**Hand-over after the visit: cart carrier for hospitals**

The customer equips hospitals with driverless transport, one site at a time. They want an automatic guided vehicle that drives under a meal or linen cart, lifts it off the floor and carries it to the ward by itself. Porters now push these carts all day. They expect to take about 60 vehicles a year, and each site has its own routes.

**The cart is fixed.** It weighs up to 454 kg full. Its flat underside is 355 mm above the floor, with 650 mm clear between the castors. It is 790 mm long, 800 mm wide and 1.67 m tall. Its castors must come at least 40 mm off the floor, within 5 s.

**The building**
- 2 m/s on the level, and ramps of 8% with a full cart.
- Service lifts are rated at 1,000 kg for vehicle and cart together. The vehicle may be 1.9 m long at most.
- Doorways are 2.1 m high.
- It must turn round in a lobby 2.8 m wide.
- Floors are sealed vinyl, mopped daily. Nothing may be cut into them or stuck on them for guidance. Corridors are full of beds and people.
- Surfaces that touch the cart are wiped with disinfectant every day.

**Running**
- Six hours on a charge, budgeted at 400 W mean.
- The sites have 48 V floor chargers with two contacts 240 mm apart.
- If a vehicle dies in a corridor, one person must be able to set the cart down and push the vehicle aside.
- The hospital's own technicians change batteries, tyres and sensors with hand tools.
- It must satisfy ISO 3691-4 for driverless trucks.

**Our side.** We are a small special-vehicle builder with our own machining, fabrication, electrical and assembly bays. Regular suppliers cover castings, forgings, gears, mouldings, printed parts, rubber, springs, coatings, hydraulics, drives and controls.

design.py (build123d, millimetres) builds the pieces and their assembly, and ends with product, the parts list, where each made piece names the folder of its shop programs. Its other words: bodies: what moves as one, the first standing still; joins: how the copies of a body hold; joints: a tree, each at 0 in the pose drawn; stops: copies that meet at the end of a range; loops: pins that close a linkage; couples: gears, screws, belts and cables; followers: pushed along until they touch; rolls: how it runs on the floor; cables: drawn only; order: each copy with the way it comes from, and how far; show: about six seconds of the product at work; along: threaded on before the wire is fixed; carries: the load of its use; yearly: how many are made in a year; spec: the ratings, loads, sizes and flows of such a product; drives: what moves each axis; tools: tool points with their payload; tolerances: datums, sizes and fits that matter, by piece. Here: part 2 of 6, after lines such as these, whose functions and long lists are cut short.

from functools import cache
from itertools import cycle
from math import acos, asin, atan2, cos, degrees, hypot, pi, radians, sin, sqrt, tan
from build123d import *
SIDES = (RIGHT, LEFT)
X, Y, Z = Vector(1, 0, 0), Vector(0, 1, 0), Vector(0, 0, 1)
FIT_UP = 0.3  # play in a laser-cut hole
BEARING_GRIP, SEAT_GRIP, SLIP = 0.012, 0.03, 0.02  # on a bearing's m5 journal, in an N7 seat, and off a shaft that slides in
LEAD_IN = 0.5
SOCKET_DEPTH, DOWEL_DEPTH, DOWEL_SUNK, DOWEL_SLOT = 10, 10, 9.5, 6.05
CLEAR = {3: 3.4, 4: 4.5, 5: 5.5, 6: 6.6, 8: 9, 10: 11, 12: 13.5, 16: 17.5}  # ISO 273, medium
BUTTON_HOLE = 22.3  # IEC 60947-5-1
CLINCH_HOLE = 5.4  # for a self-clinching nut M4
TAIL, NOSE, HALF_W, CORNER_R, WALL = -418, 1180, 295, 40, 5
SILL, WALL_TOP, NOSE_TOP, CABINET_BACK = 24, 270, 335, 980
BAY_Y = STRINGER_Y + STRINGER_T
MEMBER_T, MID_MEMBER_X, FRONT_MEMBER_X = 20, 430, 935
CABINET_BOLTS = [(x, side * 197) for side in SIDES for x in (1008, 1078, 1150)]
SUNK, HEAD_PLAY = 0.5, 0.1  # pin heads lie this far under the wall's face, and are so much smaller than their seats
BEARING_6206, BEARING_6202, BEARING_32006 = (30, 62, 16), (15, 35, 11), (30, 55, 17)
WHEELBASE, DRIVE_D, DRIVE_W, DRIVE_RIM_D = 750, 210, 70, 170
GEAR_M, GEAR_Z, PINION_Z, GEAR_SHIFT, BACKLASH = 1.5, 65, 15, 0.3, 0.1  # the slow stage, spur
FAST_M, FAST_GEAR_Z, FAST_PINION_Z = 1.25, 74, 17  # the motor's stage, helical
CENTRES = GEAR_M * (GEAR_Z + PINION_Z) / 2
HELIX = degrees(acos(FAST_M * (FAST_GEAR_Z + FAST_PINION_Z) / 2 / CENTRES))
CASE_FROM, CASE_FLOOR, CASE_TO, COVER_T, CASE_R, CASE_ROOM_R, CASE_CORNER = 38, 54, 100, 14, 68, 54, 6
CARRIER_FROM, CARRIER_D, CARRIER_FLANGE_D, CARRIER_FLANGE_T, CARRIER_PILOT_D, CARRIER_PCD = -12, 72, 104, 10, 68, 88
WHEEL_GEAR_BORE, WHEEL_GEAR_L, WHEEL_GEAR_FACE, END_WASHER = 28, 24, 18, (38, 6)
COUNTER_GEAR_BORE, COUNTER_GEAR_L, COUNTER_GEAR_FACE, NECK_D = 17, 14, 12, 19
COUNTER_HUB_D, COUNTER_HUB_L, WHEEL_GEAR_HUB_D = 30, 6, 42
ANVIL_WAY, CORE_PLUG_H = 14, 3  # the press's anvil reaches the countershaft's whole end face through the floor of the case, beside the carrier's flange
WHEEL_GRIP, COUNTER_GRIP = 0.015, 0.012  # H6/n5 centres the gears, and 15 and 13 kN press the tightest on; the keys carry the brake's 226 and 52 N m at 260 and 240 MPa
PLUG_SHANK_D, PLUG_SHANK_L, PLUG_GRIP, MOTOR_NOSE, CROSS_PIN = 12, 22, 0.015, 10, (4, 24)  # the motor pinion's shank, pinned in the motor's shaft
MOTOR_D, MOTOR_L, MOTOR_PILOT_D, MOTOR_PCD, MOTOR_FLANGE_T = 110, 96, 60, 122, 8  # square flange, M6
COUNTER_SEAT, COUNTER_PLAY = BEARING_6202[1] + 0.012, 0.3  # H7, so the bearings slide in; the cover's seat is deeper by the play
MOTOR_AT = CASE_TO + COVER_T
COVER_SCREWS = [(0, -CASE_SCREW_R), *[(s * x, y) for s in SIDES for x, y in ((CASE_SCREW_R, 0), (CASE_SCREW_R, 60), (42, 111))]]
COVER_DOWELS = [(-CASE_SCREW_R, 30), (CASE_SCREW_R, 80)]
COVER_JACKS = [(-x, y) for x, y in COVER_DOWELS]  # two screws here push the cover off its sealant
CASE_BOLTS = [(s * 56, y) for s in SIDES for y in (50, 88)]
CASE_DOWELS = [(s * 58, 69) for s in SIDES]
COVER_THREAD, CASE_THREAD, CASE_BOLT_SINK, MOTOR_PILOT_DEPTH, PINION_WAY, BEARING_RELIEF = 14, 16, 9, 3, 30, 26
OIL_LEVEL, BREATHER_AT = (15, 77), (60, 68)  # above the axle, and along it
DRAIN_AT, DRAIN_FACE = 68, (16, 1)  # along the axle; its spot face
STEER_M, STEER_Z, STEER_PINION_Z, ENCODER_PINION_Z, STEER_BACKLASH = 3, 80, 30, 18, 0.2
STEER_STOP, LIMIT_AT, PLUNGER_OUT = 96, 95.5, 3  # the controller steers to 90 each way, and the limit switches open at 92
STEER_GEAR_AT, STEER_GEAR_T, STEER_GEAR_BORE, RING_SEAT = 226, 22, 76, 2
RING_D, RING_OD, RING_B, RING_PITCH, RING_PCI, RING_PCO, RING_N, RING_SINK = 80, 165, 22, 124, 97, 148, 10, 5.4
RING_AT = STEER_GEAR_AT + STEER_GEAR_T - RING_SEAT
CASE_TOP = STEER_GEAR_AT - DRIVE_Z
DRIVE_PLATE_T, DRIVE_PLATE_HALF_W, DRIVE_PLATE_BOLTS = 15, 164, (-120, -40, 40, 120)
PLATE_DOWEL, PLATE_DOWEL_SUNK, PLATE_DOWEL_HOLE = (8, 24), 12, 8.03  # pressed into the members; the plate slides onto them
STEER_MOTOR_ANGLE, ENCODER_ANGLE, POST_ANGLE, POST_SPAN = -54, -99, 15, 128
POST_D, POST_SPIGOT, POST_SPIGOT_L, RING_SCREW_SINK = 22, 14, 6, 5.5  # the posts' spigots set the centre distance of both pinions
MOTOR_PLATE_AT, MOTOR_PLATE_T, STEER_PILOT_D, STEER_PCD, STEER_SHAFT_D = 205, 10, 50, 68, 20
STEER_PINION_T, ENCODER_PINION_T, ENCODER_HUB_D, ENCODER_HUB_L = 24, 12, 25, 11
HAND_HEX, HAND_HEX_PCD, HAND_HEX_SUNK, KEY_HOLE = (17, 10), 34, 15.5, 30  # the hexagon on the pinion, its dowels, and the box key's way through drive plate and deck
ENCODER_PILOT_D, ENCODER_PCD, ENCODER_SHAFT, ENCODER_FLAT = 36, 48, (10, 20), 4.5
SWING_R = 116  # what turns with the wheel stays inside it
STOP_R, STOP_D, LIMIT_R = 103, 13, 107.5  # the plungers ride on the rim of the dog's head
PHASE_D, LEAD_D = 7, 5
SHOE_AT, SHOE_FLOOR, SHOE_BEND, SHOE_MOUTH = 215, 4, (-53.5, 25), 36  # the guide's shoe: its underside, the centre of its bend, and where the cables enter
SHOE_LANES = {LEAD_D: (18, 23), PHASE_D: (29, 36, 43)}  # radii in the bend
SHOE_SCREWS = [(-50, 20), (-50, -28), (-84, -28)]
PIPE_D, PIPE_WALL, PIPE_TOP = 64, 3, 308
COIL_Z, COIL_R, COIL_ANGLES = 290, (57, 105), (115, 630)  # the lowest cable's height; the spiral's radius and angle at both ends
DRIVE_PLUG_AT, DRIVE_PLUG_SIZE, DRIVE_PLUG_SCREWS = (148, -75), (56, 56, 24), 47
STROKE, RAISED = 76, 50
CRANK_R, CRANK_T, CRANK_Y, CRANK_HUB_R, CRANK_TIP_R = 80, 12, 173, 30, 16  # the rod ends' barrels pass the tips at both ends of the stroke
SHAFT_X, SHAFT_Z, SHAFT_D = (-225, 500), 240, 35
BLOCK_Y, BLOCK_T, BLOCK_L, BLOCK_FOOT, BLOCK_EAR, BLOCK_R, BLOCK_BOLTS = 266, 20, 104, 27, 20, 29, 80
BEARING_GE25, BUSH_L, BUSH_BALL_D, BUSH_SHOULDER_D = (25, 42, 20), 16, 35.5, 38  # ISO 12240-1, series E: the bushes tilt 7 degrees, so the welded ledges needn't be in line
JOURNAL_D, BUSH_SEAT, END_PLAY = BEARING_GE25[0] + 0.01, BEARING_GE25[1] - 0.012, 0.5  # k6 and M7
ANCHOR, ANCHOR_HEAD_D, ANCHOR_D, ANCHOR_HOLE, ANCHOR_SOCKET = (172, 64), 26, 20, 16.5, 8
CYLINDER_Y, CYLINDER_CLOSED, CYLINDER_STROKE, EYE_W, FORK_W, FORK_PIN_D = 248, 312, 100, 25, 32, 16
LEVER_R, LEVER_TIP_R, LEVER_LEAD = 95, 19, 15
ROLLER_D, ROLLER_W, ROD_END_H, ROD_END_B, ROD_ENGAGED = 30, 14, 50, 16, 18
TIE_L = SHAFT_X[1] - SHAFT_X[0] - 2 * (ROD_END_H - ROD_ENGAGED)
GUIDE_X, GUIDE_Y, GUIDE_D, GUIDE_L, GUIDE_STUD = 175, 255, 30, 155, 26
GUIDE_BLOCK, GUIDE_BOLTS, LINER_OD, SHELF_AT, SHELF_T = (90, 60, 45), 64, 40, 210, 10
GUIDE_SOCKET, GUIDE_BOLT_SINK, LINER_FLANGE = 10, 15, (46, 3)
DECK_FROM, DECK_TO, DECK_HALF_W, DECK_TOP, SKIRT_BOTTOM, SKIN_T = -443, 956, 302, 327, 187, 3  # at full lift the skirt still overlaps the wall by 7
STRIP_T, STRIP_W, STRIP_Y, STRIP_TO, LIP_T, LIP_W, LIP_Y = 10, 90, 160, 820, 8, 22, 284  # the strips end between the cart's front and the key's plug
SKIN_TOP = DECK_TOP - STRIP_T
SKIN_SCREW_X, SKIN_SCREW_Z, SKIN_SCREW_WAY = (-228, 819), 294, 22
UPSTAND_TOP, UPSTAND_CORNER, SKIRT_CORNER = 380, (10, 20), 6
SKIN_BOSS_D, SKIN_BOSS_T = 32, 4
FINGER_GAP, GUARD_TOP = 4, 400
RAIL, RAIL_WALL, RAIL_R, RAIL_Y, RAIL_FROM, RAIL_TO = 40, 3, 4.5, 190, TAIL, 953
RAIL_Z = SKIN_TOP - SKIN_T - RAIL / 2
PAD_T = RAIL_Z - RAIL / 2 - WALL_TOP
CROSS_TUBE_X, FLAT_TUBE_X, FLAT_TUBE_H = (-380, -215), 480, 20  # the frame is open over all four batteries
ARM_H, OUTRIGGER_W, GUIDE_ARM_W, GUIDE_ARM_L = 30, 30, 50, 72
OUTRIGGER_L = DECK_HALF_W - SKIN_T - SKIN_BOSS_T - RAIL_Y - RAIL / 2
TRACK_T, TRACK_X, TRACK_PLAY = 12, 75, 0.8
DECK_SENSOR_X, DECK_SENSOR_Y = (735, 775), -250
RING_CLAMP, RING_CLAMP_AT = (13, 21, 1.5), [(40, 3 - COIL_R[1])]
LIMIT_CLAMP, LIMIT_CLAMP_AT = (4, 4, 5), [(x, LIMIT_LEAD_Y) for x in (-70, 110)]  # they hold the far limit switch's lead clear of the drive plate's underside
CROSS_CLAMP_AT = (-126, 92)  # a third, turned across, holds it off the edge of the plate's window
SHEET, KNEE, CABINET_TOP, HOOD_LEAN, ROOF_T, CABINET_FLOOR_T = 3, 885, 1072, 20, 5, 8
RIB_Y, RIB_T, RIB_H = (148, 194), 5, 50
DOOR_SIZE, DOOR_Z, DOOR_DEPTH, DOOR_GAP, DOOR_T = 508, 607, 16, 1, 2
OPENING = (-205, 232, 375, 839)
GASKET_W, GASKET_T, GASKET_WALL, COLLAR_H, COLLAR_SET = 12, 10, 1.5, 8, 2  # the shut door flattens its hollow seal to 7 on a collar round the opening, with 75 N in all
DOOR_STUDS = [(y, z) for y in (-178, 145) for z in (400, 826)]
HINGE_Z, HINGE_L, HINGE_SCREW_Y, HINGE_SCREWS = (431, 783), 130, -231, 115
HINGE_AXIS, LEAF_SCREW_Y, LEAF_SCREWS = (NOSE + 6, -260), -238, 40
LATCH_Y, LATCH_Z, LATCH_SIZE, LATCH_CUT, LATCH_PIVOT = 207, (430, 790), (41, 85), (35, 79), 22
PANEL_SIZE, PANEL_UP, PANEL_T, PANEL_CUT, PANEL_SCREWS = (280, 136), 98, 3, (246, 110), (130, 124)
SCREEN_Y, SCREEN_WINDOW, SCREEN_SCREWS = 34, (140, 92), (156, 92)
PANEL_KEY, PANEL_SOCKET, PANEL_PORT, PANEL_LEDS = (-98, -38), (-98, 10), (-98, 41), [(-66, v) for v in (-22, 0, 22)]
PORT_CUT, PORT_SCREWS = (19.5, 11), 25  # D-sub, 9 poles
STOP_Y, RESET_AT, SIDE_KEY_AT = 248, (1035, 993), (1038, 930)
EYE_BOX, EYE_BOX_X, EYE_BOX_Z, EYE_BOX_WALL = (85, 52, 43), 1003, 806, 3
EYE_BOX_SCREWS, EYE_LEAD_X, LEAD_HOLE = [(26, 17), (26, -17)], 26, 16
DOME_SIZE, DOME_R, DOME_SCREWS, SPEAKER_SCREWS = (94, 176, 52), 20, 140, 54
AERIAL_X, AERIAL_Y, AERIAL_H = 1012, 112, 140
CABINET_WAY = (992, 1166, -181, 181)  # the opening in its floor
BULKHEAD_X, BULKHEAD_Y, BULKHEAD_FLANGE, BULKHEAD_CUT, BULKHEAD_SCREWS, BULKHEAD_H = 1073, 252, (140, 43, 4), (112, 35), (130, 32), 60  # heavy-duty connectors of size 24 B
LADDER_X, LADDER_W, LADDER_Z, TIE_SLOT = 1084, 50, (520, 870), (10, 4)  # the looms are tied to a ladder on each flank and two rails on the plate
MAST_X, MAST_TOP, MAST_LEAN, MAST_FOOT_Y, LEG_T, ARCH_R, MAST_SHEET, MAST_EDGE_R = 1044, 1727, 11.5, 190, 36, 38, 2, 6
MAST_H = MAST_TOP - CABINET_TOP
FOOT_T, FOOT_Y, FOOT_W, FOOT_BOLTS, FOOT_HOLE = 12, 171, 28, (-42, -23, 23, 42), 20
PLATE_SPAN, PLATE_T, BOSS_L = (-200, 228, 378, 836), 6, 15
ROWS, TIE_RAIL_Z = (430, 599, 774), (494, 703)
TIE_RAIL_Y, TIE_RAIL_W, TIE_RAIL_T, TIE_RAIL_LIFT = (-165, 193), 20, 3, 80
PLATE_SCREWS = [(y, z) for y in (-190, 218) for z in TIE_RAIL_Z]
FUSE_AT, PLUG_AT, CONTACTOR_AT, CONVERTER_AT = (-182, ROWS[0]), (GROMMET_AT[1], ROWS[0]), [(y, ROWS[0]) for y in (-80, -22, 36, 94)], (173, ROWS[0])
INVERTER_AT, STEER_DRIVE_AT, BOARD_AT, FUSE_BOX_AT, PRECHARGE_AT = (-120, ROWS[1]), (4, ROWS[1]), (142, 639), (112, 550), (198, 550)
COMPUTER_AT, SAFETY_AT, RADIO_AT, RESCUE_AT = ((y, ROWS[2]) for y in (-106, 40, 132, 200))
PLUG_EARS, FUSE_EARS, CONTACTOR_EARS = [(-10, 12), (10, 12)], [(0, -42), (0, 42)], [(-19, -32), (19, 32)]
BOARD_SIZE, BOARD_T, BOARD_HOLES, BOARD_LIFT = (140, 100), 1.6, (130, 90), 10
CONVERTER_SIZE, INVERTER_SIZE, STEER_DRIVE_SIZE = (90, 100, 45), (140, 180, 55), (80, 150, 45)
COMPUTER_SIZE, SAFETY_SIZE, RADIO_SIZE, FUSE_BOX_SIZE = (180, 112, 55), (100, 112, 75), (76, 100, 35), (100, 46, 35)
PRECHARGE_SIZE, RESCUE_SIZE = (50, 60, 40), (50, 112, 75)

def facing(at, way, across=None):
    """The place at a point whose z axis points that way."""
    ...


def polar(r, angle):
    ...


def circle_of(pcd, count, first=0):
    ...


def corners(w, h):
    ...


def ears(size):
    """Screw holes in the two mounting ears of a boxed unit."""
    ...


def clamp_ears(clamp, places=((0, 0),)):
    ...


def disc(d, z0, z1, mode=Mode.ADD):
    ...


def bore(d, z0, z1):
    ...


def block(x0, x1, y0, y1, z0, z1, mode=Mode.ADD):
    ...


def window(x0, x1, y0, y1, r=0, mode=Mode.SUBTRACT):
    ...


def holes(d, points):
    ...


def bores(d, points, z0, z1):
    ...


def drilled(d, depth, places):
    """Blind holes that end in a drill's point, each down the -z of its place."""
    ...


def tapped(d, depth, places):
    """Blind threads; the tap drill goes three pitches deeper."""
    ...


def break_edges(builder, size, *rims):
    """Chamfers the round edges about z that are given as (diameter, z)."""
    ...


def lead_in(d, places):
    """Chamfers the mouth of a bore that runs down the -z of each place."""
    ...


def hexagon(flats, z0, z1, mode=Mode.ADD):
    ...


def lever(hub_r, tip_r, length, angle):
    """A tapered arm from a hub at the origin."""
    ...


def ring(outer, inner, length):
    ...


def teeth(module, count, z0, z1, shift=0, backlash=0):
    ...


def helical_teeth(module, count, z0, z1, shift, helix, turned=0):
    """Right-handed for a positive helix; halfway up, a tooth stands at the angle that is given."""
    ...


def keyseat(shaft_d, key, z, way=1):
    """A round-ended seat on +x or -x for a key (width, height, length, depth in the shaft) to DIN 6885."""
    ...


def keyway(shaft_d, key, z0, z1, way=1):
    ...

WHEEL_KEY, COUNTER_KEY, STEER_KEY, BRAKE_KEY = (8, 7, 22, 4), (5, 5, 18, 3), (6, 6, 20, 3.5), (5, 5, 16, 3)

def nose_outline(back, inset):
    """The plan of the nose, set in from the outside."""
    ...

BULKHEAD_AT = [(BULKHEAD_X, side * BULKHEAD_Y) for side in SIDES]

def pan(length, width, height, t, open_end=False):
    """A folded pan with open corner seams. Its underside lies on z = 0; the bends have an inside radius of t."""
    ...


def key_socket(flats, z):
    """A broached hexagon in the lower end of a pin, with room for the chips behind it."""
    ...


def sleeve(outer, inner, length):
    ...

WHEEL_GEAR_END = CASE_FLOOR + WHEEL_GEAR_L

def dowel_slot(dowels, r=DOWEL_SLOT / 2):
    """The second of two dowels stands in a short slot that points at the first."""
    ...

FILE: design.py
def case_outline():
    with BuildSketch() as outline:
        Circle(CASE_R)
        Rectangle(2 * CASE_R, CASE_TOP, align=(Align.CENTER, Align.MIN))
        fillet(outline.vertices().group_by(Axis.Y)[-1], CASE_CORNER)
    return outline.sketch


OIL_PORTS = [facing((-CASE_R, *OIL_LEVEL), -X), facing((0, DRAIN_FACE[1] - CASE_R, DRAIN_AT), -Y), facing((-CASE_R, *BREATHER_AT), -X)]  # level, drain, breather


def make_gear_case():
    with BuildPart() as case:
        extrude(Pos(0, 0, CASE_FROM) * case_outline(), CASE_TO - CASE_FROM)
        with BuildSketch(Plane.XY.offset(CASE_FLOOR)):
            with Locations((0, CENTRES / 2)):
                SlotCenterToCenter(CENTRES, 2 * CASE_ROOM_R, rotation=90)
        extrude(amount=CASE_TO - CASE_FLOOR, mode=Mode.SUBTRACT)
        bore(CARRIER_PILOT_D, CASE_FROM, CASE_FLOOR)
        bores(COUNTER_SEAT, [(0, CENTRES)], CASE_FLOOR - BEARING_6202[2], CASE_FLOOR)
        bores(BEARING_RELIEF, [(0, CENTRES)], CASE_FLOOR - BEARING_6202[2] - 1, CASE_FLOOR)
        bores(ANVIL_WAY, [(0, CENTRES)], CASE_FROM, CASE_FLOOR)
        bores(8, circle_of(CARRIER_PCD, 6), CASE_FROM, CASE_FLOOR)
        tapped(6, COVER_THREAD, [(x, y, CASE_TO) for x, y in COVER_SCREWS])
        drilled(6, DOWEL_DEPTH, [(x, y, CASE_TO) for x, y in COVER_DOWELS])
        tapped(8, CASE_THREAD, [facing((x, CASE_TOP, z), Y) for x, z in CASE_BOLTS])
        drilled(6, DOWEL_DEPTH, [facing((x, CASE_TOP, z), Y) for x, z in CASE_DOWELS])
        lead_in(CARRIER_PILOT_D, [facing((0, 0, CASE_FROM), -Z)])
        lead_in(ANVIL_WAY, [facing((0, CENTRES, CASE_FROM), -Z)])
        lead_in(COUNTER_SEAT, [(0, CENTRES, CASE_FLOOR)])
        bores(DRAIN_FACE[0], OIL_PORTS[1:2], 0, DRAIN_FACE[1])
        bores(10, OIL_PORTS, CASE_ROOM_R - CASE_R - 2, 0)
    return case.part


def make_gear_cover():
    with BuildPart() as cover:
        extrude(case_outline(), COVER_T)
        bore(PINION_WAY, 0, COVER_T)
        bore(MOTOR_PILOT_D, COVER_T - MOTOR_PILOT_DEPTH, COVER_T)
        bores(COUNTER_SEAT, [(0, CENTRES)], 0, BEARING_6202[2] + COUNTER_PLAY)
        bores(BEARING_RELIEF, [(0, CENTRES)], 0, BEARING_6202[2] + 1)
        bores(CLEAR[6], COVER_SCREWS, 0, COVER_T)
        bores(6, circle_of(MOTOR_PCD, 4, 45) + COVER_JACKS, 0, COVER_T)
        lead_in(COUNTER_SEAT, [facing((0, CENTRES, 0), -Z)])
        lead_in(MOTOR_PILOT_D, [(0, 0, COVER_T)])
        bores(6, COVER_DOWELS[:1], 0, COVER_T)
        extrude(dowel_slot(COVER_DOWELS), DOWEL_DEPTH + 1, mode=Mode.SUBTRACT)
    return cover.part


def keyed_bore(gear, d, z0, z1, key, *ways):
    bore(d, z0, z1)
    break_edges(gear, LEAD_IN, (d, z0), (d, z1))
    for way in ways:
        keyway(d, key, z0, z1, way)


def make_wheel_gear():
    with BuildPart() as gear:
        teeth(GEAR_M, GEAR_Z, 0, WHEEL_GEAR_FACE, -GEAR_SHIFT, BACKLASH)
        disc(WHEEL_GEAR_HUB_D, WHEEL_GEAR_FACE, WHEEL_GEAR_L)
        keyed_bore(gear, WHEEL_GEAR_BORE, 0, WHEEL_GEAR_L, WHEEL_KEY, *SIDES)
    return gear.part


# A gear shop hones the flanks of the helical pair after hardening; that step isn't listed
def make_counter_gear():
    with BuildPart() as gear:
        helical_teeth(FAST_M, FAST_GEAR_Z, 0, COUNTER_GEAR_FACE, -GEAR_SHIFT, -HELIX, 180 / FAST_GEAR_Z)
        disc(COUNTER_HUB_D, -COUNTER_HUB_L, 0)
        disc(24, COUNTER_GEAR_FACE, COUNTER_GEAR_L)
        keyed_bore(gear, COUNTER_GEAR_BORE, -COUNTER_HUB_L, COUNTER_GEAR_L, COUNTER_KEY, 1)
    return gear.part


COUNTER_GEAR_AT = CASE_TO - COUNTER_GEAR_L
COUNTER_SHOULDER = COUNTER_GEAR_AT - COUNTER_HUB_L
COUNTER_KEY_AT = (COUNTER_SHOULDER + CASE_TO) / 2
COUNTER_TEETH = (WHEEL_GEAR_END - WHEEL_GEAR_FACE - 1, WHEEL_GEAR_END + 1)


def make_countershaft():
    journal, width = BEARING_6202[0] + BEARING_GRIP, BEARING_6202[2]
    with BuildPart() as shaft:
        teeth(GEAR_M, PINION_Z, *COUNTER_TEETH, GEAR_SHIFT, BACKLASH)
        disc(journal, CASE_FLOOR - width, CASE_TO + width)
        disc(NECK_D, CASE_FLOOR, COUNTER_SHOULDER)
        disc(COUNTER_GEAR_BORE + COUNTER_GRIP, COUNTER_SHOULDER, CASE_TO - 0.2)
        break_edges(shaft, 0.5, (journal, CASE_FLOOR - width), (journal, CASE_TO + width))
        keyseat(COUNTER_GEAR_BORE, COUNTER_KEY, COUNTER_KEY_AT)
    return shaft.part


MOTOR_TEETH = (COUNTER_GEAR_AT - 1, COUNTER_GEAR_AT + COUNTER_GEAR_FACE + 1)
SHANK_AT, CROSS_PIN_AT = MOTOR_AT - MOTOR_NOSE, MOTOR_AT - MOTOR_NOSE / 2


def make_motor_pinion():  # plugs into the motor's bored shaft
    with BuildPart() as pinion:
        helical_teeth(FAST_M, FAST_PINION_Z, *MOTOR_TEETH, GEAR_SHIFT, HELIX)
        disc(NECK_D, MOTOR_TEETH[1], SHANK_AT)
        disc(PLUG_SHANK_D + PLUG_GRIP, SHANK_AT, SHANK_AT + PLUG_SHANK_L)
        break_edges(pinion, 0.8, (PLUG_SHANK_D + PLUG_GRIP, SHANK_AT + PLUG_SHANK_L))
        bores(CROSS_PIN[0], [facing((0, 0, CROSS_PIN_AT), X)], -PLUG_SHANK_D, PLUG_SHANK_D)
    return pinion.part


# Steering

STEER_MOTOR_AT = polar(STEER_M * (STEER_Z + STEER_PINION_Z) / 2, STEER_MOTOR_ANGLE)
ENCODER_AT = polar(STEER_M * (STEER_Z + ENCODER_PINION_Z) / 2, ENCODER_ANGLE)
KEY_AT = (WHEELBASE + STEER_MOTOR_AT[0], STEER_MOTOR_AT[1])
POSTS = [Vector(STEER_MOTOR_AT) + polar(s * POST_SPAN / 2, POST_ANGLE) for s in SIDES]
ENCODER_ON_PLATE = (Vector(ENCODER_AT) - STEER_MOTOR_AT).rotate(Axis.Z, -POST_ANGLE)
STOP_SPREAD = 2 * degrees(asin(STOP_D / 2 / STOP_R))
STOP_POSTS = [polar(STOP_R, 90 + s * (STEER_STOP + STOP_SPREAD)) for s in SIDES]
LIMIT_EARS = (14, 26)
LIMIT_SWITCHES = [Pos(*polar(LIMIT_R, 90 + s * LIMIT_AT)) * Rot(0, 0, 90 + s * LIMIT_AT) for s in SIDES]
LIMIT_SCREWS = [(place * Pos(x, 0)).position for place in LIMIT_SWITCHES for x in LIMIT_EARS]
OUTER_RING_BOLTS, INNER_RING_BOLTS = circle_of(RING_PCO, RING_N, 18), circle_of(RING_PCI, RING_N)


def make_steering_gear():
    seat = STEER_GEAR_T - RING_SEAT
    with BuildPart() as gear:
        teeth(STEER_M, STEER_Z, 0, STEER_GEAR_T, backlash=STEER_BACKLASH)
        bore(RING_OD + 0.04, seat, STEER_GEAR_T)
        bore(RING_PITCH + 10, seat - 2, seat)
        bore(STEER_GEAR_BORE, 0, seat)
        break_edges(gear, 2, (STEER_GEAR_BORE, 0), (STEER_GEAR_BORE, seat - 2))
        break_edges(gear, 0.5, (RING_OD + 0.04, STEER_GEAR_T))
        bores(5, OUTER_RING_BOLTS, 0, seat)
        bores(CLEAR[8], CASE_BOLTS, 0, STEER_GEAR_T)
        bores(14, CASE_BOLTS, seat - CASE_BOLT_SINK, STEER_GEAR_T)
        drilled(6, DOWEL_DEPTH + 2, [facing((*CASE_DOWELS[0], 0), -Z)])
        extrude(dowel_slot(CASE_DOWELS), DOWEL_DEPTH + 1, mode=Mode.SUBTRACT)
        bores(8, [(0, STOP_R)], 0, STEER_GEAR_T)
        tapped(4, 11, [facing(at, -Z) for at in SHOE_SCREWS])
    return gear.part


def make_steering_pinion():
    with BuildPart() as pinion:
        teeth(STEER_M, STEER_PINION_Z, 0, STEER_PINION_T, backlash=STEER_BACKLASH)
        bore(STEER_SHAFT_D, 0, STEER_PINION_T)
        break_edges(pinion, 0.5, (STEER_SHAFT_D, 0), (STEER_SHAFT_D, STEER_PINION_T))
        keyway(STEER_SHAFT_D, STEER_KEY, 0, STEER_PINION_T)
        drilled(6, HAND_HEX_SUNK + 0.5, [(*at, STEER_PINION_T) for at in circle_of(HAND_HEX_PCD, 2, 90)])
    return pinion.part


def make_steering_hexagon():  # clamps the pinion on its shaft; a box key turns the steering by it when the motor is dead
    flats, height = HAND_HEX
    with BuildPart() as part:
        disc(44, 0, 5)
        hexagon(flats, 5, 5 + height)
        bore(CLEAR[6], 0, 3)
        bore(11, 3, 5 + height)
        bores(6, circle_of(HAND_HEX_PCD, 2, 90), 0, 5)
    return part.part


def make_encoder_pinion():  # its set screw bears on the flat of the encoder's shaft
    with BuildPart() as pinion:
        teeth(STEER_M, ENCODER_PINION_Z, 0, ENCODER_PINION_T, backlash=STEER_BACKLASH)
        disc(ENCODER_HUB_D, -ENCODER_HUB_L, 0)
        bore(ENCODER_SHAFT[0], -ENCODER_HUB_L, ENCODER_PINION_T)
        break_edges(pinion, LEAD_IN, (ENCODER_SHAFT[0], -ENCODER_HUB_L), (ENCODER_SHAFT[0], ENCODER_PINION_T))
        bores(4, [facing((0, 0, -ENCODER_HUB_L / 2), X)], 0, ENCODER_HUB_D / 2)
    return pinion.part


def shoe_way(inner, outer, mouth, end):
    """A band between two radii of the shoe's bend, with its straight runs from the mouth and to the pipe."""
    x, y = SHOE_BEND
    with BuildSketch() as band:
        with Locations(SHOE_BEND):
            Circle(outer)
            Circle(inner, mode=Mode.SUBTRACT)
        window(x - outer, x, y - outer, y, mode=Mode.INTERSECT)
        window(x - outer, x - inner, y, mouth, mode=Mode.ADD)
        window(x, end, y - outer, y - inner, mode=Mode.ADD)
    return band.sketch


def make_cable_guide():
    """A shoe that clamps the traction cables under the steering gear and shields them from the tyre, and a pipe that takes them up through the bearing."""
    floor, inner, outer = SHOE_AT + SHOE_FLOOR, SHOE_LANES[LEAD_D][0] - LEAD_D / 2, SHOE_LANES[PHASE_D][-1] + PHASE_D / 2
    with BuildPart() as guide:
        extrude(Pos(0, 0, SHOE_AT) * shoe_way(inner - PIPE_WALL, outer + PIPE_WALL, SHOE_MOUTH, 0), STEER_GEAR_AT - SHOE_AT)
        with BuildSketch(Plane.XY.offset(SHOE_AT)):
            for at, root in zip(SHOE_SCREWS, ((-64, 16), (-50, -18), (-78, -10))):
                with Locations(at):
                    lever(7, 6, (Vector(root) - at).length, degrees(atan2(root[1] - at[1], root[0] - at[0])))
        extrude(amount=STEER_GEAR_AT - SHOE_AT)
        disc(PIPE_D, SHOE_AT, PIPE_TOP)
        bore(PIPE_D - 2 * PIPE_WALL, floor, PIPE_TOP)
        extrude(Pos(0, 0, floor) * shoe_way(inner, outer, SHOE_MOUTH, 0), STEER_GEAR_AT - floor + 4, mode=Mode.SUBTRACT)
        with BuildSketch(Plane.XZ):  # the cables leave through a notch that takes them round with the wheel
            window(-14, 8, COIL_Z - 8, PIPE_TOP + 8, 3, Mode.ADD)
        extrude(amount=-PIPE_D, mode=Mode.SUBTRACT)
        bores(CLEAR[4], SHOE_SCREWS, SHOE_AT, STEER_GEAR_AT)
    return guide.part


RING_GAP = WALL_TOP - RING_AT - RING_B


def make_ring_spacer():  # pilots the inner ring on the drive plate
    with BuildPart() as spacer:
        disc(RING_D - 0.04, -5, RING_GAP + 6)
        disc(RING_PITCH - 10, 0, RING_GAP)
        bore(RING_D - 10, -5, RING_GAP + 6)
        break_edges(spacer, 1, *[(d, z) for d in (RING_D - 0.04, RING_D - 10) for z in (-5, RING_GAP + 6)])
        bores(CLEAR[5], INNER_RING_BOLTS, 0, RING_GAP)
    return spacer.part


DRIVE_PLATE_ENDS = (MID_MEMBER_X - WHEELBASE, FRONT_MEMBER_X + MEMBER_T - WHEELBASE)
PLATE_BOLTS = [(x, y) for x in (DRIVE_PLATE_ENDS[0] + MEMBER_T / 2, DRIVE_PLATE_ENDS[1] - MEMBER_T / 2) for y in DRIVE_PLATE_BOLTS]
PLATE_DOWELS = [(DRIVE_PLATE_ENDS[1] - MEMBER_T / 2, 0), (DRIVE_PLATE_ENDS[0] + MEMBER_T / 2, 0)]  # in a hole and a slot
LIMIT_CLAMP_SCREWS = clamp_ears(LIMIT_CLAMP, LIMIT_CLAMP_AT) + [at[::-1] for at in clamp_ears(LIMIT_CLAMP, [CROSS_CLAMP_AT[::-1]])]
DRIVE_PLUG_HOLES = [Vector(DRIVE_PLUG_AT) + at for at in circle_of(DRIVE_PLUG_SCREWS, 2, 90)]


def drive_plate_blank():
    back, front = DRIVE_PLATE_ENDS
    with BuildPart() as plate:
        with BuildSketch() as outline:
            half = [(back, 140), (-125, 140), (-100, DRIVE_PLATE_HALF_W), (front, DRIVE_PLATE_HALF_W)]
            Polygon(*[(x, -y) for x, y in half], *half[::-1], align=None)
            fillet(outline.vertices(), 8)
            window(back + 45, -150, -80, 80, 25)  # the front lift rollers go in through it
            holes(RING_D, [(0, 0)])
            holes(CLEAR[10], PLATE_BOLTS)
            holes(POST_SPIGOT, POSTS)
            holes(KEY_HOLE, [STEER_MOTOR_AT])
            holes(CLEAR[5], INNER_RING_BOLTS)
            holes(4, DRIVE_PLUG_HOLES)
            holes(5, clamp_ears(RING_CLAMP, RING_CLAMP_AT) + LIMIT_CLAMP_SCREWS)
            holes(8, STOP_POSTS)
        extrude(amount=DRIVE_PLATE_T)
    return plate.part


def make_drive_plate():
    with BuildPart() as plate:
        add(drive_plate_blank())
        bores(PLATE_DOWEL_HOLE, PLATE_DOWELS[:1], 0, DRIVE_PLATE_T)
        extrude(dowel_slot(PLATE_DOWELS, PLATE_DOWEL_HOLE / 2), DRIVE_PLATE_T, mode=Mode.SUBTRACT)
        bores(10, INNER_RING_BOLTS, DRIVE_PLATE_T - RING_SCREW_SINK, DRIVE_PLATE_T)
        tapped(3, 8, [facing(at, -Z) for at in LIMIT_SCREWS])
    return plate.part


def make_motor_plate():  # carries the steering motor and the steering encoder
    with BuildPart() as plate:
        with BuildSketch():
            lever(43, 16, POST_SPAN / 2, 0)
            lever(43, 32, ENCODER_ON_PLATE.length, degrees(atan2(ENCODER_ON_PLATE.Y, ENCODER_ON_PLATE.X)))
            holes(2 * SWING_R, [(-Vector(STEER_MOTOR_AT)).rotate(Axis.Z, -POST_ANGLE)])
            holes(STEER_PILOT_D, [(0, 0)])
            holes(CLEAR[6], circle_of(STEER_PCD, 4, 45))
            holes(POST_SPIGOT, circle_of(POST_SPAN, 2))
            holes(ENCODER_PILOT_D, [ENCODER_ON_PLATE])
            holes(CLEAR[4], [ENCODER_ON_PLATE + at for at in circle_of(ENCODER_PCD, 3)])
        extrude(amount=MOTOR_PLATE_T)
    return plate.part


def make_motor_post():
    length, spigot = WALL_TOP - MOTOR_PLATE_AT - MOTOR_PLATE_T, POST_SPIGOT - SLIP
    with BuildPart() as post:
        disc(POST_D, 0, length)
        disc(spigot, -POST_SPIGOT_L, length + POST_SPIGOT_L)
        bore(10.5, -POST_SPIGOT_L, length + POST_SPIGOT_L)
        break_edges(post, LEAD_IN, (spigot, -POST_SPIGOT_L), (spigot, length + POST_SPIGOT_L))
    return post.part


# Lift

SHAFT_SHOULDER, SHAFT_END = (BLOCK_Y + (BUSH_L + s * BEARING_GE25[2]) / 2 for s in SIDES)


def make_lift_shaft():
    with BuildPart() as shaft:
        disc(JOURNAL_D, -SHAFT_END, SHAFT_END)
        disc(SHAFT_D, -SHAFT_SHOULDER, SHAFT_SHOULDER)
        break_edges(shaft, 1, *[(d, s * end) for d, end in ((JOURNAL_D, SHAFT_END), (SHAFT_D, SHAFT_SHOULDER)) for s in SIDES])
    return shaft.part


def make_bell_crank():
    with BuildPart() as crank:
        with BuildSketch() as outline:
            for angle in (0, -90):
                lever(CRANK_HUB_R, CRANK_TIP_R, CRANK_R, angle)
            fillet(outline.vertices().sort_by_distance((CRANK_HUB_R, -CRANK_HUB_R))[0], 15)
            holes(SHAFT_D + FIT_UP, [(0, 0)])
            holes(12, [(CRANK_R, 0), (0, -CRANK_R)])
        extrude(amount=CRANK_T)
    return crank.part


def make_lift_lever():
    with BuildPart() as arm:
        with BuildSketch():
            lever(CRANK_HUB_R + 3, LEVER_TIP_R, LEVER_R, 0)
            holes(SHAFT_D + FIT_UP, [(0, 0)])
            holes(FORK_PIN_D + 2, [(LEVER_R, 0)])
        extrude(amount=CRANK_T)
    return arm.part


def bush_block_plate(stock=0):
    with BuildPart() as plate:
        with BuildSketch() as outline:
            Circle(BLOCK_R)
            window(-BLOCK_R, BLOCK_R, -BLOCK_FOOT, 0, mode=Mode.ADD)
            window(-BLOCK_L / 2, BLOCK_L / 2, -BLOCK_FOOT - stock, BLOCK_EAR - BLOCK_FOOT, mode=Mode.ADD)
            window(-BLOCK_L, BLOCK_L, -2 * BLOCK_R, -BLOCK_FOOT - stock)
            fillet([outline.vertices().sort_by_distance((s * BLOCK_R, BLOCK_EAR - BLOCK_FOOT))[0] for s in SIDES], 2)
            holes(BUSH_SHOULDER_D, [(0, 0)])
        extrude(amount=BLOCK_T)
    return plate.part


def make_bush_block():  # its shoulder lies toward the wall, so that the two blocks of a shaft hold it both ways
    with BuildPart() as part:
        add(bush_block_plate())
        bore(BUSH_SEAT, BLOCK_T - BUSH_L, BLOCK_T)
        break_edges(part, LEAD_IN, (BUSH_SEAT, BLOCK_T))
        bores(CLEAR[10], [facing((s * BLOCK_BOLTS / 2, -BLOCK_FOOT, BLOCK_T / 2), Y) for s in SIDES], 0, BLOCK_EAR)
    return part.part


TIE_THREAD = 32


def make_tie_rod():
    with BuildPart() as rod:
        disc(12, 0, TIE_L)
        break_edges(rod, 1, (12, 0), (12, TIE_L))
    return rod.part


ANCHOR_HEAD_L, ANCHOR_SHANK_L = HALF_W - SUNK - CYLINDER_Y - EYE_W / 2 - END_PLAY, HALF_W - SUNK - BAY_Y
ANCHOR_L = ANCHOR_SHANK_L + 36


def make_anchor_pin():
    with BuildPart() as pin:
        disc(ANCHOR_HEAD_D - HEAD_PLAY, 0, ANCHOR_HEAD_L)
        disc(ANCHOR_D - 0.1, ANCHOR_HEAD_L, ANCHOR_SHANK_L)
        disc(16, ANCHOR_SHANK_L, ANCHOR_L)
        break_edges(pin, 0.5, (ANCHOR_HEAD_D - HEAD_PLAY, 0), (ANCHOR_HEAD_D - HEAD_PLAY, ANCHOR_HEAD_L), (ANCHOR_D - 0.1, ANCHOR_SHANK_L))
        break_edges(pin, 1.5, (16, ANCHOR_L))
        key_socket(ANCHOR_SOCKET, 0)
    return pin.part


def make_anchor_spacer():  # welded to the stringer
    return sleeve(30, ANCHOR_D + 2, CYLINDER_Y - EYE_W / 2 - END_PLAY - BAY_Y)


def make_guide_block():
    length, width, height = GUIDE_BLOCK
    with BuildPart() as part:
        with BuildSketch():
            RectangleRounded(length, width, 6)
            holes(LINER_OD, [(0, 0)])
            holes(CLEAR[10], circle_of(GUIDE_BOLTS, 2))
        extrude(amount=height)
        break_edges(part, 0.5, (LINER_OD, height))
        bores(18, circle_of(GUIDE_BOLTS, 2), height - GUIDE_BOLT_SINK, height)
        bore(LINER_FLANGE[0] + 1, 0, LINER_FLANGE[1])
    return part.part


def make_guide_liner():  # its flange is trapped between block and shelf
    outer, inner, length = LINER_OD + 0.08, GUIDE_D + 0.4, GUIDE_BLOCK[2]
    with BuildPart() as liner:
        disc(LINER_FLANGE[0], 0, LINER_FLANGE[1])
        disc(outer, 0, length)
        bore(inner, 0, length)
        break_edges(liner, 0.5, (outer, length), (inner, 0), (inner, length))
    return liner.part


def make_guide_post():
    with BuildPart() as post:
        disc(GUIDE_D, -GUIDE_L, 0)
        disc(13, 0, 4)  # thread relief
        disc(16, 4, GUIDE_STUD)
        break_edges(post, 1.5, (GUIDE_D, -GUIDE_L), (16, GUIDE_STUD))
        key_socket(GUIDE_SOCKET, -GUIDE_L)
    return post.part


def make_rest_pad():
    with BuildPart() as pad:
        with BuildSketch():
            RectangleRounded(MEMBER_T - 2, RAIL, 3)
        extrude(amount=PAD_T)
    return pad.part


# Deck

def box_tube(length, height=RAIL):
    with BuildPart() as tube:
        with BuildSketch():
            RectangleRounded(RAIL, height, RAIL_R)
            RectangleRounded(RAIL - 2 * RAIL_WALL, height - 2 * RAIL_WALL, RAIL_R - RAIL_WALL, mode=Mode.SUBTRACT)
        extrude(amount=length / 2, both=True)
    return tube.part


def make_deck_rail():
    return box_tube(RAIL_TO - RAIL_FROM)


def vented_tube(height):
    with BuildPart() as tube:
        add(box_tube(2 * RAIL_Y - RAIL, height))
        bores(5, [facing((RAIL / 2, 0, 0), -X)], 0, RAIL_WALL)
    return tube.part


def make_cross_tube():
    return vented_tube(RAIL)


def make_flat_tube():  # crosses over the drive plate
    return vented_tube(FLAT_TUBE_H)


def make_outrigger():
    with BuildPart() as arm:
        block(-OUTRIGGER_W / 2, OUTRIGGER_W / 2, -ARM_H / 2, ARM_H / 2, 0, OUTRIGGER_L)
        tapped(8, 18, [(0, 0, OUTRIGGER_L)])
    return arm.part


def make_guide_arm():
    with BuildPart() as arm:
        block(-GUIDE_ARM_W / 2, GUIDE_ARM_W / 2, 0, GUIDE_ARM_L, 0, ARM_H)
        bores(16, [(0, GUIDE_Y - RAIL_Y - RAIL / 2)], 0, ARM_H)
    return arm.part


def make_roller_track():  # its origin is the middle of the slot
    with BuildPart() as track:
        with BuildSketch():
            window(-36, 36, -28, RAIL_Z + 10 - (SHAFT_Z - STROKE / 2), 10, Mode.ADD)
            with Locations((0, -TRACK_PLAY / 2)):
                SlotOverall(ROLLER_D + 18, ROLLER_D + TRACK_PLAY, mode=Mode.SUBTRACT)
        extrude(amount=TRACK_T)
    return track.part


def make_sensor_tab():
    with BuildPart() as tab:
        with BuildSketch():
            window(DECK_SENSOR_X[0] - 20, DECK_SENSOR_X[1] + 20, DECK_SENSOR_Y - 20, -RAIL_Y - RAIL / 2, mode=Mode.ADD)
            holes(18, [(x, DECK_SENSOR_Y) for x in DECK_SENSOR_X])
        extrude(amount=WALL)
    return tab.part


def make_deck_skin():
    length = DECK_TO - DECK_FROM + 2 * SKIN_T + 0.5
    with BuildPart() as skin:
        with Locations(Pos(DECK_FROM + length / 2, 0, 0) * Rot(180, 0, 0)):
            add(pan(length, 2 * DECK_HALF_W, SKIN_TOP - SKIRT_BOTTOM, SKIN_T, open_end=True))
        bores(SKIN_SCREW_WAY, [facing((x, 0, SKIN_SCREW_Z - SKIN_TOP), Y) for x in SKIN_SCREW_X], -DECK_HALF_W, DECK_HALF_W)
        bores(26, [(x, DECK_SENSOR_Y) for x in DECK_SENSOR_X], -SKIN_T, 0)
        bores(KEY_HOLE, [KEY_AT], -SKIN_T, 0)
        chamfer(skin.edges().filter_by(Axis.Y).group_by(Axis.X)[-1].group_by(Axis.Z)[0], SKIRT_CORNER)
    return skin.part


def make_deck_upstand():
    """Stands across the deck's front end, and keeps the load off the cabinet."""
    (across, down), foot = UPSTAND_CORNER, DECK_HALF_W - 2 * SKIN_T
    with BuildPart() as upstand:
        with BuildSketch() as outline:
            half = [(foot, SKIN_TOP), (DECK_HALF_W, SKIN_TOP + 2 * SKIN_T), (DECK_HALF_W, UPSTAND_TOP - down), (DECK_HALF_W - across, UPSTAND_TOP)]
            Polygon(*half, *[(-y, z) for y, z in half[::-1]], align=None)
            fillet(outline.vertices().filter_by_position(Axis.Y, UPSTAND_TOP - down, UPSTAND_TOP), 5)
        extrude(amount=SKIN_T)
    return upstand.part


def make_skin_boss():  # lets a deck screw's head sink into the skirt
    return ring(SKIN_BOSS_D, CLEAR[8], SKIN_BOSS_T)


def make_key_plug():  # closes the box key's hole in the deck skin
    with BuildPart() as plug:
        disc(KEY_HOLE, -SKIN_T, 0)
        disc(KEY_HOLE + 6, 0, 2)
        disc(KEY_HOLE + 3, -SKIN_T - 2, -SKIN_T)
    return plug.part


def make_tail_filler():  # closes the skirt from below, round the chassis's tail
    with BuildPart() as filler:
        with BuildSketch():
            window(DECK_FROM + SKIN_T, TAIL + CORNER_R / 2, SKIN_T - DECK_HALF_W, DECK_HALF_W - SKIN_T, mode=Mode.ADD)
            window(TAIL - FINGER_GAP, 0, -HALF_W - FINGER_GAP, HALF_W + FINGER_GAP, CORNER_R + FINGER_GAP)
        extrude(amount=SKIN_T)
    return filler.part


def strip(width, thickness, end=DECK_TO - 3 * SKIN_T):
    with BuildPart() as part:
        with BuildSketch():
            window(DECK_FROM + 2 * SKIN_T, end, -width / 2, width / 2, 3, Mode.ADD)
        extrude(amount=thickness)
    return part.part


def make_deck_strip():
    return strip(STRIP_W, STRIP_T, STRIP_TO)


def make_edge_strip():
    return strip(LIP_W, LIP_T)


# Cabinet

INSIDE_W, INSIDE_R, INSIDE_X = HALF_W - SHEET, CORNER_R - SHEET, NOSE - SHEET
SEAM_Z = KNEE - INSIDE_R * tan(radians(HOOD_LEAN / 2))
HOOD_RIM = CABINET_TOP - 1
SLOPE = Plane((INSIDE_X, 0, KNEE), x_dir=Y, z_dir=(cos(radians(HOOD_LEAN)), 0, sin(radians(HOOD_LEAN))))  # the hood's inner face
LEAF_HOLES = [(LEAF_SCREW_Y, z + s * LEAF_SCREWS / 2) for z in HINGE_Z for s in SIDES]
PANEL_HOLES = [(i * PANEL_SCREWS[0], j * PANEL_SCREWS[1] / 2) for i in (-1, 0, 1) for j in SIDES]


def cabinet_room(plane, rim):
    """The room inside a wrapped sheet: a rounded section along the plane's y, up to the mitred seam from the rim's height."""
    with BuildPart() as room:
        with BuildSketch(Plane(plane.origin, x_dir=plane.z_dir, z_dir=plane.y_dir)):
            window(-2 * HALF_W, 0, -INSIDE_W, INSIDE_W, INSIDE_R, Mode.ADD)
        extrude(amount=KNEE, both=True)
        with BuildSketch(Plane.XZ):
            seam = [(CABINET_BACK, SEAM_Z), (INSIDE_X - INSIDE_R, SEAM_Z), (INSIDE_X + INSIDE_R, 2 * KNEE - SEAM_Z), (INSIDE_X + INSIDE_R, rim), (CABINET_BACK, rim)]
            Polygon(*(seam if rim > KNEE else seam[::-1]), align=None)
        extrude(amount=HALF_W, both=True, mode=Mode.INTERSECT)
    return room.part


def wrapped(room, along):
    """The faces of the room that the sheet lies on: both flanks, both corners and the front."""
    return [f for f in room.faces() if abs(f.normal_at().dot(along)) < 0.01 and f.center().X > CABINET_BACK + 1]


def make_cabinet_shell():
    upright = Plane((INSIDE_X, 0, KNEE), x_dir=Y, z_dir=X)
    with BuildPart() as shell:
        thicken(wrapped(cabinet_room(upright, NOSE_TOP), Z), SHEET)
        with BuildSketch(Plane.YZ.offset(INSIDE_X)):
            window(*OPENING, 10, Mode.ADD)
            with Locations(*LEAF_HOLES):
                Circle(CLINCH_HOLE / 2)
        extrude(amount=SHEET, mode=Mode.SUBTRACT)
        with Locations(facing((EYE_BOX_X, 0, EYE_BOX_Z), Y, X)):
            bores(CLEAR[4], EYE_BOX_SCREWS, -HALF_W, HALF_W)
            bores(LEAD_HOLE, [(EYE_LEAD_X, 0)], -HALF_W, HALF_W)
    return shell.part

def make_cabinet_hood():
    with BuildPart() as hood:
        thicken(wrapped(cabinet_room(SLOPE, HOOD_RIM), SLOPE.y_dir), SHEET)
        with BuildSketch(SLOPE):
            with Locations((0, PANEL_UP)):
                RectangleRounded(*PANEL_CUT, 5)
                with Locations(*PANEL_HOLES):
                    Circle(CLINCH_HOLE / 2)
        extrude(amount=SHEET, mode=Mode.SUBTRACT)
        bores(BUTTON_HOLE, [facing((RESET_AT[0], 0, RESET_AT[1]), Y)], -HALF_W, HALF_W)
        bores(BUTTON_HOLE, [facing((SIDE_KEY_AT[0], 0, SIDE_KEY_AT[1]), Y)], -HALF_W, 0)
    return hood.part


def make_cabinet_back():
    with BuildPart() as back:
        with BuildSketch():
            window(-INSIDE_W, INSIDE_W, NOSE_TOP, HOOD_RIM, mode=Mode.ADD)
            with Locations((0, 960)), GridLocations(110, 14, 3, 6):
                SlotOverall(90, 5, mode=Mode.SUBTRACT)  # the fan's air leaves here
        extrude(amount=SHEET)
    return back.part


FOOT_HOLES = [(MAST_X + x, side * FOOT_Y) for side in SIDES for x in FOOT_BOLTS]


def make_cabinet_roof():
    front = INSIDE_X - (CABINET_TOP - KNEE) * tan(radians(HOOD_LEAN))
    with BuildPart() as roof:
        with BuildSketch():
            window(CABINET_BACK - CORNER_R, front, -INSIDE_W, INSIDE_W, CORNER_R, Mode.ADD)
            window(CABINET_BACK - CORNER_R, CABINET_BACK + SHEET, -HALF_W, HALF_W)
            holes(BUTTON_HOLE, [(MAST_X, side * STOP_Y) for side in SIDES])
            holes(CLEAR[8], FOOT_HOLES)
            holes(FOOT_HOLE, [(MAST_X, side * FOOT_Y) for side in SIDES])
            holes(12.3, [(AERIAL_X, side * AERIAL_Y) for side in SIDES])
            holes(58, [(MAST_X, 0)])
            holes(4, [(MAST_X + x, y) for x, y in corners(SPEAKER_SCREWS, SPEAKER_SCREWS)])
            holes(CLEAR[4], [(MAST_X, side * DOME_SCREWS / 2) for side in SIDES])
        extrude(amount=ROOF_T)
    return roof.part


def make_roof_rib():  # carries a mast foot to the back and the hood
    top = CABINET_TOP - ROOF_T
    front = lambda z: INSIDE_X - (z - KNEE) * tan(radians(HOOD_LEAN))
    with BuildPart() as rib:
        with BuildSketch():
            Polygon((CABINET_BACK + SHEET, top - RIB_H), (front(top - RIB_H), top - RIB_H), (front(top), top), (CABINET_BACK + SHEET, top), align=None)
        extrude(amount=RIB_T)
    return rib.part


def make_cabinet_floor():  # a frame round the fan, the levelling screws and the two connectors of the nose
    with BuildPart() as floor:
        with BuildSketch():
            nose_outline(CABINET_BACK + SHEET, SHEET)
            window(*CABINET_WAY, 6)
            with Locations(*BULKHEAD_AT):
                RectangleRounded(BULKHEAD_FLANGE[0] + 8, BULKHEAD_FLANGE[1] + 8, 4, mode=Mode.SUBTRACT)
            holes(CLEAR[10], CABINET_BOLTS)
        extrude(amount=CABINET_FLOOR_T)
    return floor.part


def make_tie_ladder():
    low, high = LADDER_Z
    with BuildPart() as ladder:
        with BuildSketch():
            window(-LADDER_W / 2, LADDER_W / 2, low, high, mode=Mode.ADD)
            with Locations((0, (low + high) / 2)), GridLocations(32, 60, 2, 6):
                SlotOverall(*TIE_SLOT, rotation=90, mode=Mode.SUBTRACT)
        extrude(amount=SHEET)
    return ladder.part


def make_tie_rail():
    right, left = TIE_RAIL_Y
    with BuildPart() as rail:
        with BuildSketch():
            window(right - 10, left + 10, -TIE_RAIL_W / 2, TIE_RAIL_W / 2, 4, Mode.ADD)
            holes(CLEAR[5], [(y, 0) for y in TIE_RAIL_Y])
            with Locations(((right + left) / 2, 0)), GridLocations(40, 1, 8, 1):
                SlotOverall(*TIE_SLOT, mode=Mode.SUBTRACT)
        extrude(amount=TIE_RAIL_T)
    return rail.part


def make_plate_boss():
    with BuildPart() as boss:
        disc(16, 0, BOSS_L)
        bore(6, 0, BOSS_L)
        break_edges(boss, 0.5, (16, 0), (16, BOSS_L))
    return boss.part


def on_unit(at, points):
    return [(at[0] + x, at[1] + y) for x, y in points]


BOXED_UNITS = ((CONVERTER_AT, CONVERTER_SIZE), (INVERTER_AT, INVERTER_SIZE), (STEER_DRIVE_AT, STEER_DRIVE_SIZE),
               (COMPUTER_AT, COMPUTER_SIZE), (SAFETY_AT, SAFETY_SIZE), (RADIO_AT, RADIO_SIZE), (FUSE_BOX_AT, FUSE_BOX_SIZE), (PRECHARGE_AT, PRECHARGE_SIZE), (RESCUE_AT, RESCUE_SIZE))
UNIT_SCREWS = [p for at, size in BOXED_UNITS for p in on_unit(at, ears(size))] + on_unit(FUSE_AT, FUSE_EARS) + [p for at in CONTACTOR_AT for p in on_unit(at, CONTACTOR_EARS)]
BOARD_POSTS = on_unit(BOARD_AT, corners(*BOARD_HOLES))
TIE_POSTS = [(y, z) for z in TIE_RAIL_Z for y in TIE_RAIL_Y]


def make_electrical_plate():
    with BuildPart() as plate:
        with BuildSketch():
            window(*PLATE_SPAN, 5, Mode.ADD)
            holes(CLEAR[6], PLATE_SCREWS)
            holes(4, UNIT_SCREWS + on_unit(PLUG_AT, PLUG_EARS))
            holes(3, BOARD_POSTS)
            holes(5, TIE_POSTS)
        extrude(amount=PLATE_T)
    return plate.part


def make_io_board():
    with BuildPart() as board:
        with BuildSketch():
            Rectangle(*BOARD_SIZE)
            holes(3.2, corners(*BOARD_HOLES))
        extrude(amount=BOARD_T)
    return board.part


DOOR_SCREWS = [(HINGE_SCREW_Y, z + s * HINGE_SCREWS / 2) for z in HINGE_Z for s in SIDES]


def make_door():
    """Its face is z = 0, x runs to the left of the vehicle and y up."""
    with BuildPart() as door:
        with Locations(Rot(180, 0, 0)):
            add(pan(DOOR_SIZE, DOOR_SIZE, DOOR_DEPTH, DOOR_T))
        with BuildSketch():
            with Locations(*[(LATCH_Y, z - DOOR_Z) for z in LATCH_Z]):
                RectangleRounded(*LATCH_CUT, 4)
            with Locations(*[(y, z - DOOR_Z) for y, z in DOOR_SCREWS]):
                Circle(CLEAR[4] / 2)
            with Locations(*[(y, z - DOOR_Z) for y, z in DOOR_STUDS]):  # for a document pocket inside, which isn't drawn
                Circle(4 / 2)
        extrude(amount=-DOOR_T, mode=Mode.SUBTRACT)
        for z in HINGE_Z:  # the hinge leaves pass through the flange
            block(-DOOR_SIZE / 2, DOOR_T - DOOR_SIZE / 2, z - DOOR_Z - HINGE_L / 2 - 1, z - DOOR_Z + HINGE_L / 2 + 1, -DOOR_DEPTH, -8.5, Mode.SUBTRACT)
    return door.part


COLLAR = [edge + way * COLLAR_SET for edge, way in zip(OPENING, SIDES * 2)]  # its inside


def make_door_gasket():  # a hollow D with its flat on the door
    r, middle = GASKET_W / 2, [edge + way * GASKET_W / 2 for edge, way in zip(COLLAR, SIDES * 2)]
    with BuildPart() as gasket:
        path = Wire.make_polygon([(middle[i], middle[j], 0) for i, j in ((0, 2), (1, 2), (1, 3), (0, 3))])
        path = path.fillet_2d(GASKET_W, path.vertices())
        with BuildSketch(Plane.YZ) as section:
            for inset, mode in ((0, Mode.ADD), (GASKET_WALL, Mode.SUBTRACT)):
                with Locations((middle[2], r)):
                    Circle(r - inset, mode=mode)
            window(middle[2] - r, middle[2] + r, r, 2 * r)
            window(middle[2] - r, middle[2] + r, r, GASKET_T, mode=Mode.ADD)
            window(middle[2] - r + GASKET_WALL, middle[2] + r - GASKET_WALL, r, GASKET_T - GASKET_WALL)
        sweep(section.sketch, path)
    return gasket.part


def make_collar_post():
    with BuildPart() as bar:
        block(-GASKET_W / 2, GASKET_W / 2, COLLAR[2] - GASKET_W, COLLAR[3] + GASKET_W, 0, COLLAR_H)
    return bar.part


def make_collar_rail():
    with BuildPart() as bar:
        block(*COLLAR[:2], -GASKET_W / 2, GASKET_W / 2, 0, COLLAR_H)
    return bar.part


SCREEN_HOLES = on_unit((SCREEN_Y, 0), corners(*SCREEN_SCREWS))
PORT_HOLES = on_unit(PANEL_PORT, circle_of(PORT_SCREWS, 2))


def make_operator_panel():
    with BuildPart() as panel:
        with BuildSketch():
            RectangleRounded(*PANEL_SIZE, 5)
            with Locations((SCREEN_Y, 0)):
                RectangleRounded(*SCREEN_WINDOW, 2, mode=Mode.SUBTRACT)
            holes(CLEAR[4], PANEL_HOLES + SCREEN_HOLES)
            holes(BUTTON_HOLE, [PANEL_KEY, PANEL_SOCKET])
            holes(8.2, PANEL_LEDS)
            with Locations(PANEL_PORT):
                RectangleRounded(*PORT_CUT, 2, mode=Mode.SUBTRACT)
            holes(3, PORT_HOLES)
        extrude(amount=PANEL_T)
    return panel.part


EYE_HEIGHT, EYE_WALL = 24, 6


def make_sensor_box():
    """Stands on the cabinet's flank at z = 0;"""
    (length, width, height), t = EYE_BOX, EYE_BOX_WALL
    with BuildPart() as box:
        block(-length / 2, length / 2, -width / 2, width / 2, 0, height)
        fillet(box.edges().filter_by(Plane.XY).group_by(Axis.Z)[-1] + box.edges().filter_by(Axis.Z), 4)
        block(EYE_WALL - length / 2, length / 2 - t, t - width / 2, width / 2 - t, t, height - t, Mode.SUBTRACT)
        block(CABINET_BACK - EYE_BOX_X + t, length / 2 - t, t - width / 2, width / 2 - t, 0, t, Mode.SUBTRACT)
        for x, y in EYE_BOX_SCREWS:
            block(x - 6, x + 6, y * 0.65, y * 1.4, 0, height - t)
        bores(3.3, EYE_BOX_SCREWS, 0, 14)
        bores(18.4, [facing((-length / 2, 0, EYE_HEIGHT), X)], 0, EYE_WALL)
        bores(6, [facing((length / 2, 0, EYE_HEIGHT), -X)], 0, t)
    return box.part


def make_speaker_cover():
    (length, width, height), t = DOME_SIZE, 3
    with BuildPart() as cover:
        for inset, mode in ((0, Mode.ADD), (t, Mode.SUBTRACT)):
            blank = Solid.make_box(length - 2 * inset, width - 2 * inset, height - inset, Plane((inset - length / 2, inset - width / 2, 0)))
            add(blank.fillet(DOME_R - inset, [e for e in blank.edges() if e.center().Z > 1]), mode=mode)
        with Locations(*[(0, side * DOME_SCREWS / 2) for side in SIDES]):
            disc(11, 0, height - t + 1)
            bore(3.3, 0, 14)
        with BuildSketch(Plane.YZ.offset(-length / 2)):  # sound leaves at the back
            with Locations((0, 18)), GridLocations(10, 1, 9, 1):
                SlotOverall(20, 4, rotation=90)
        extrude(amount=t, mode=Mode.SUBTRACT)
    return cover.part


# Mast; its origin is the middle between the feet

LEG_SLOPE, LEG_L = tan(radians(MAST_LEAN)), MAST_H / cos(radians(MAST_LEAN))
ARCH_Z = (MAST_FOOT_Y - LEG_T - ARCH_R / cos(radians(MAST_LEAN))) / LEG_SLOPE
LEG_FACE = Plane((0, MAST_FOOT_Y, 0), x_dir=-X, z_dir=(0, cos(radians(MAST_LEAN)), sin(radians(MAST_LEAN))))  # outside of the left leg, y up along it
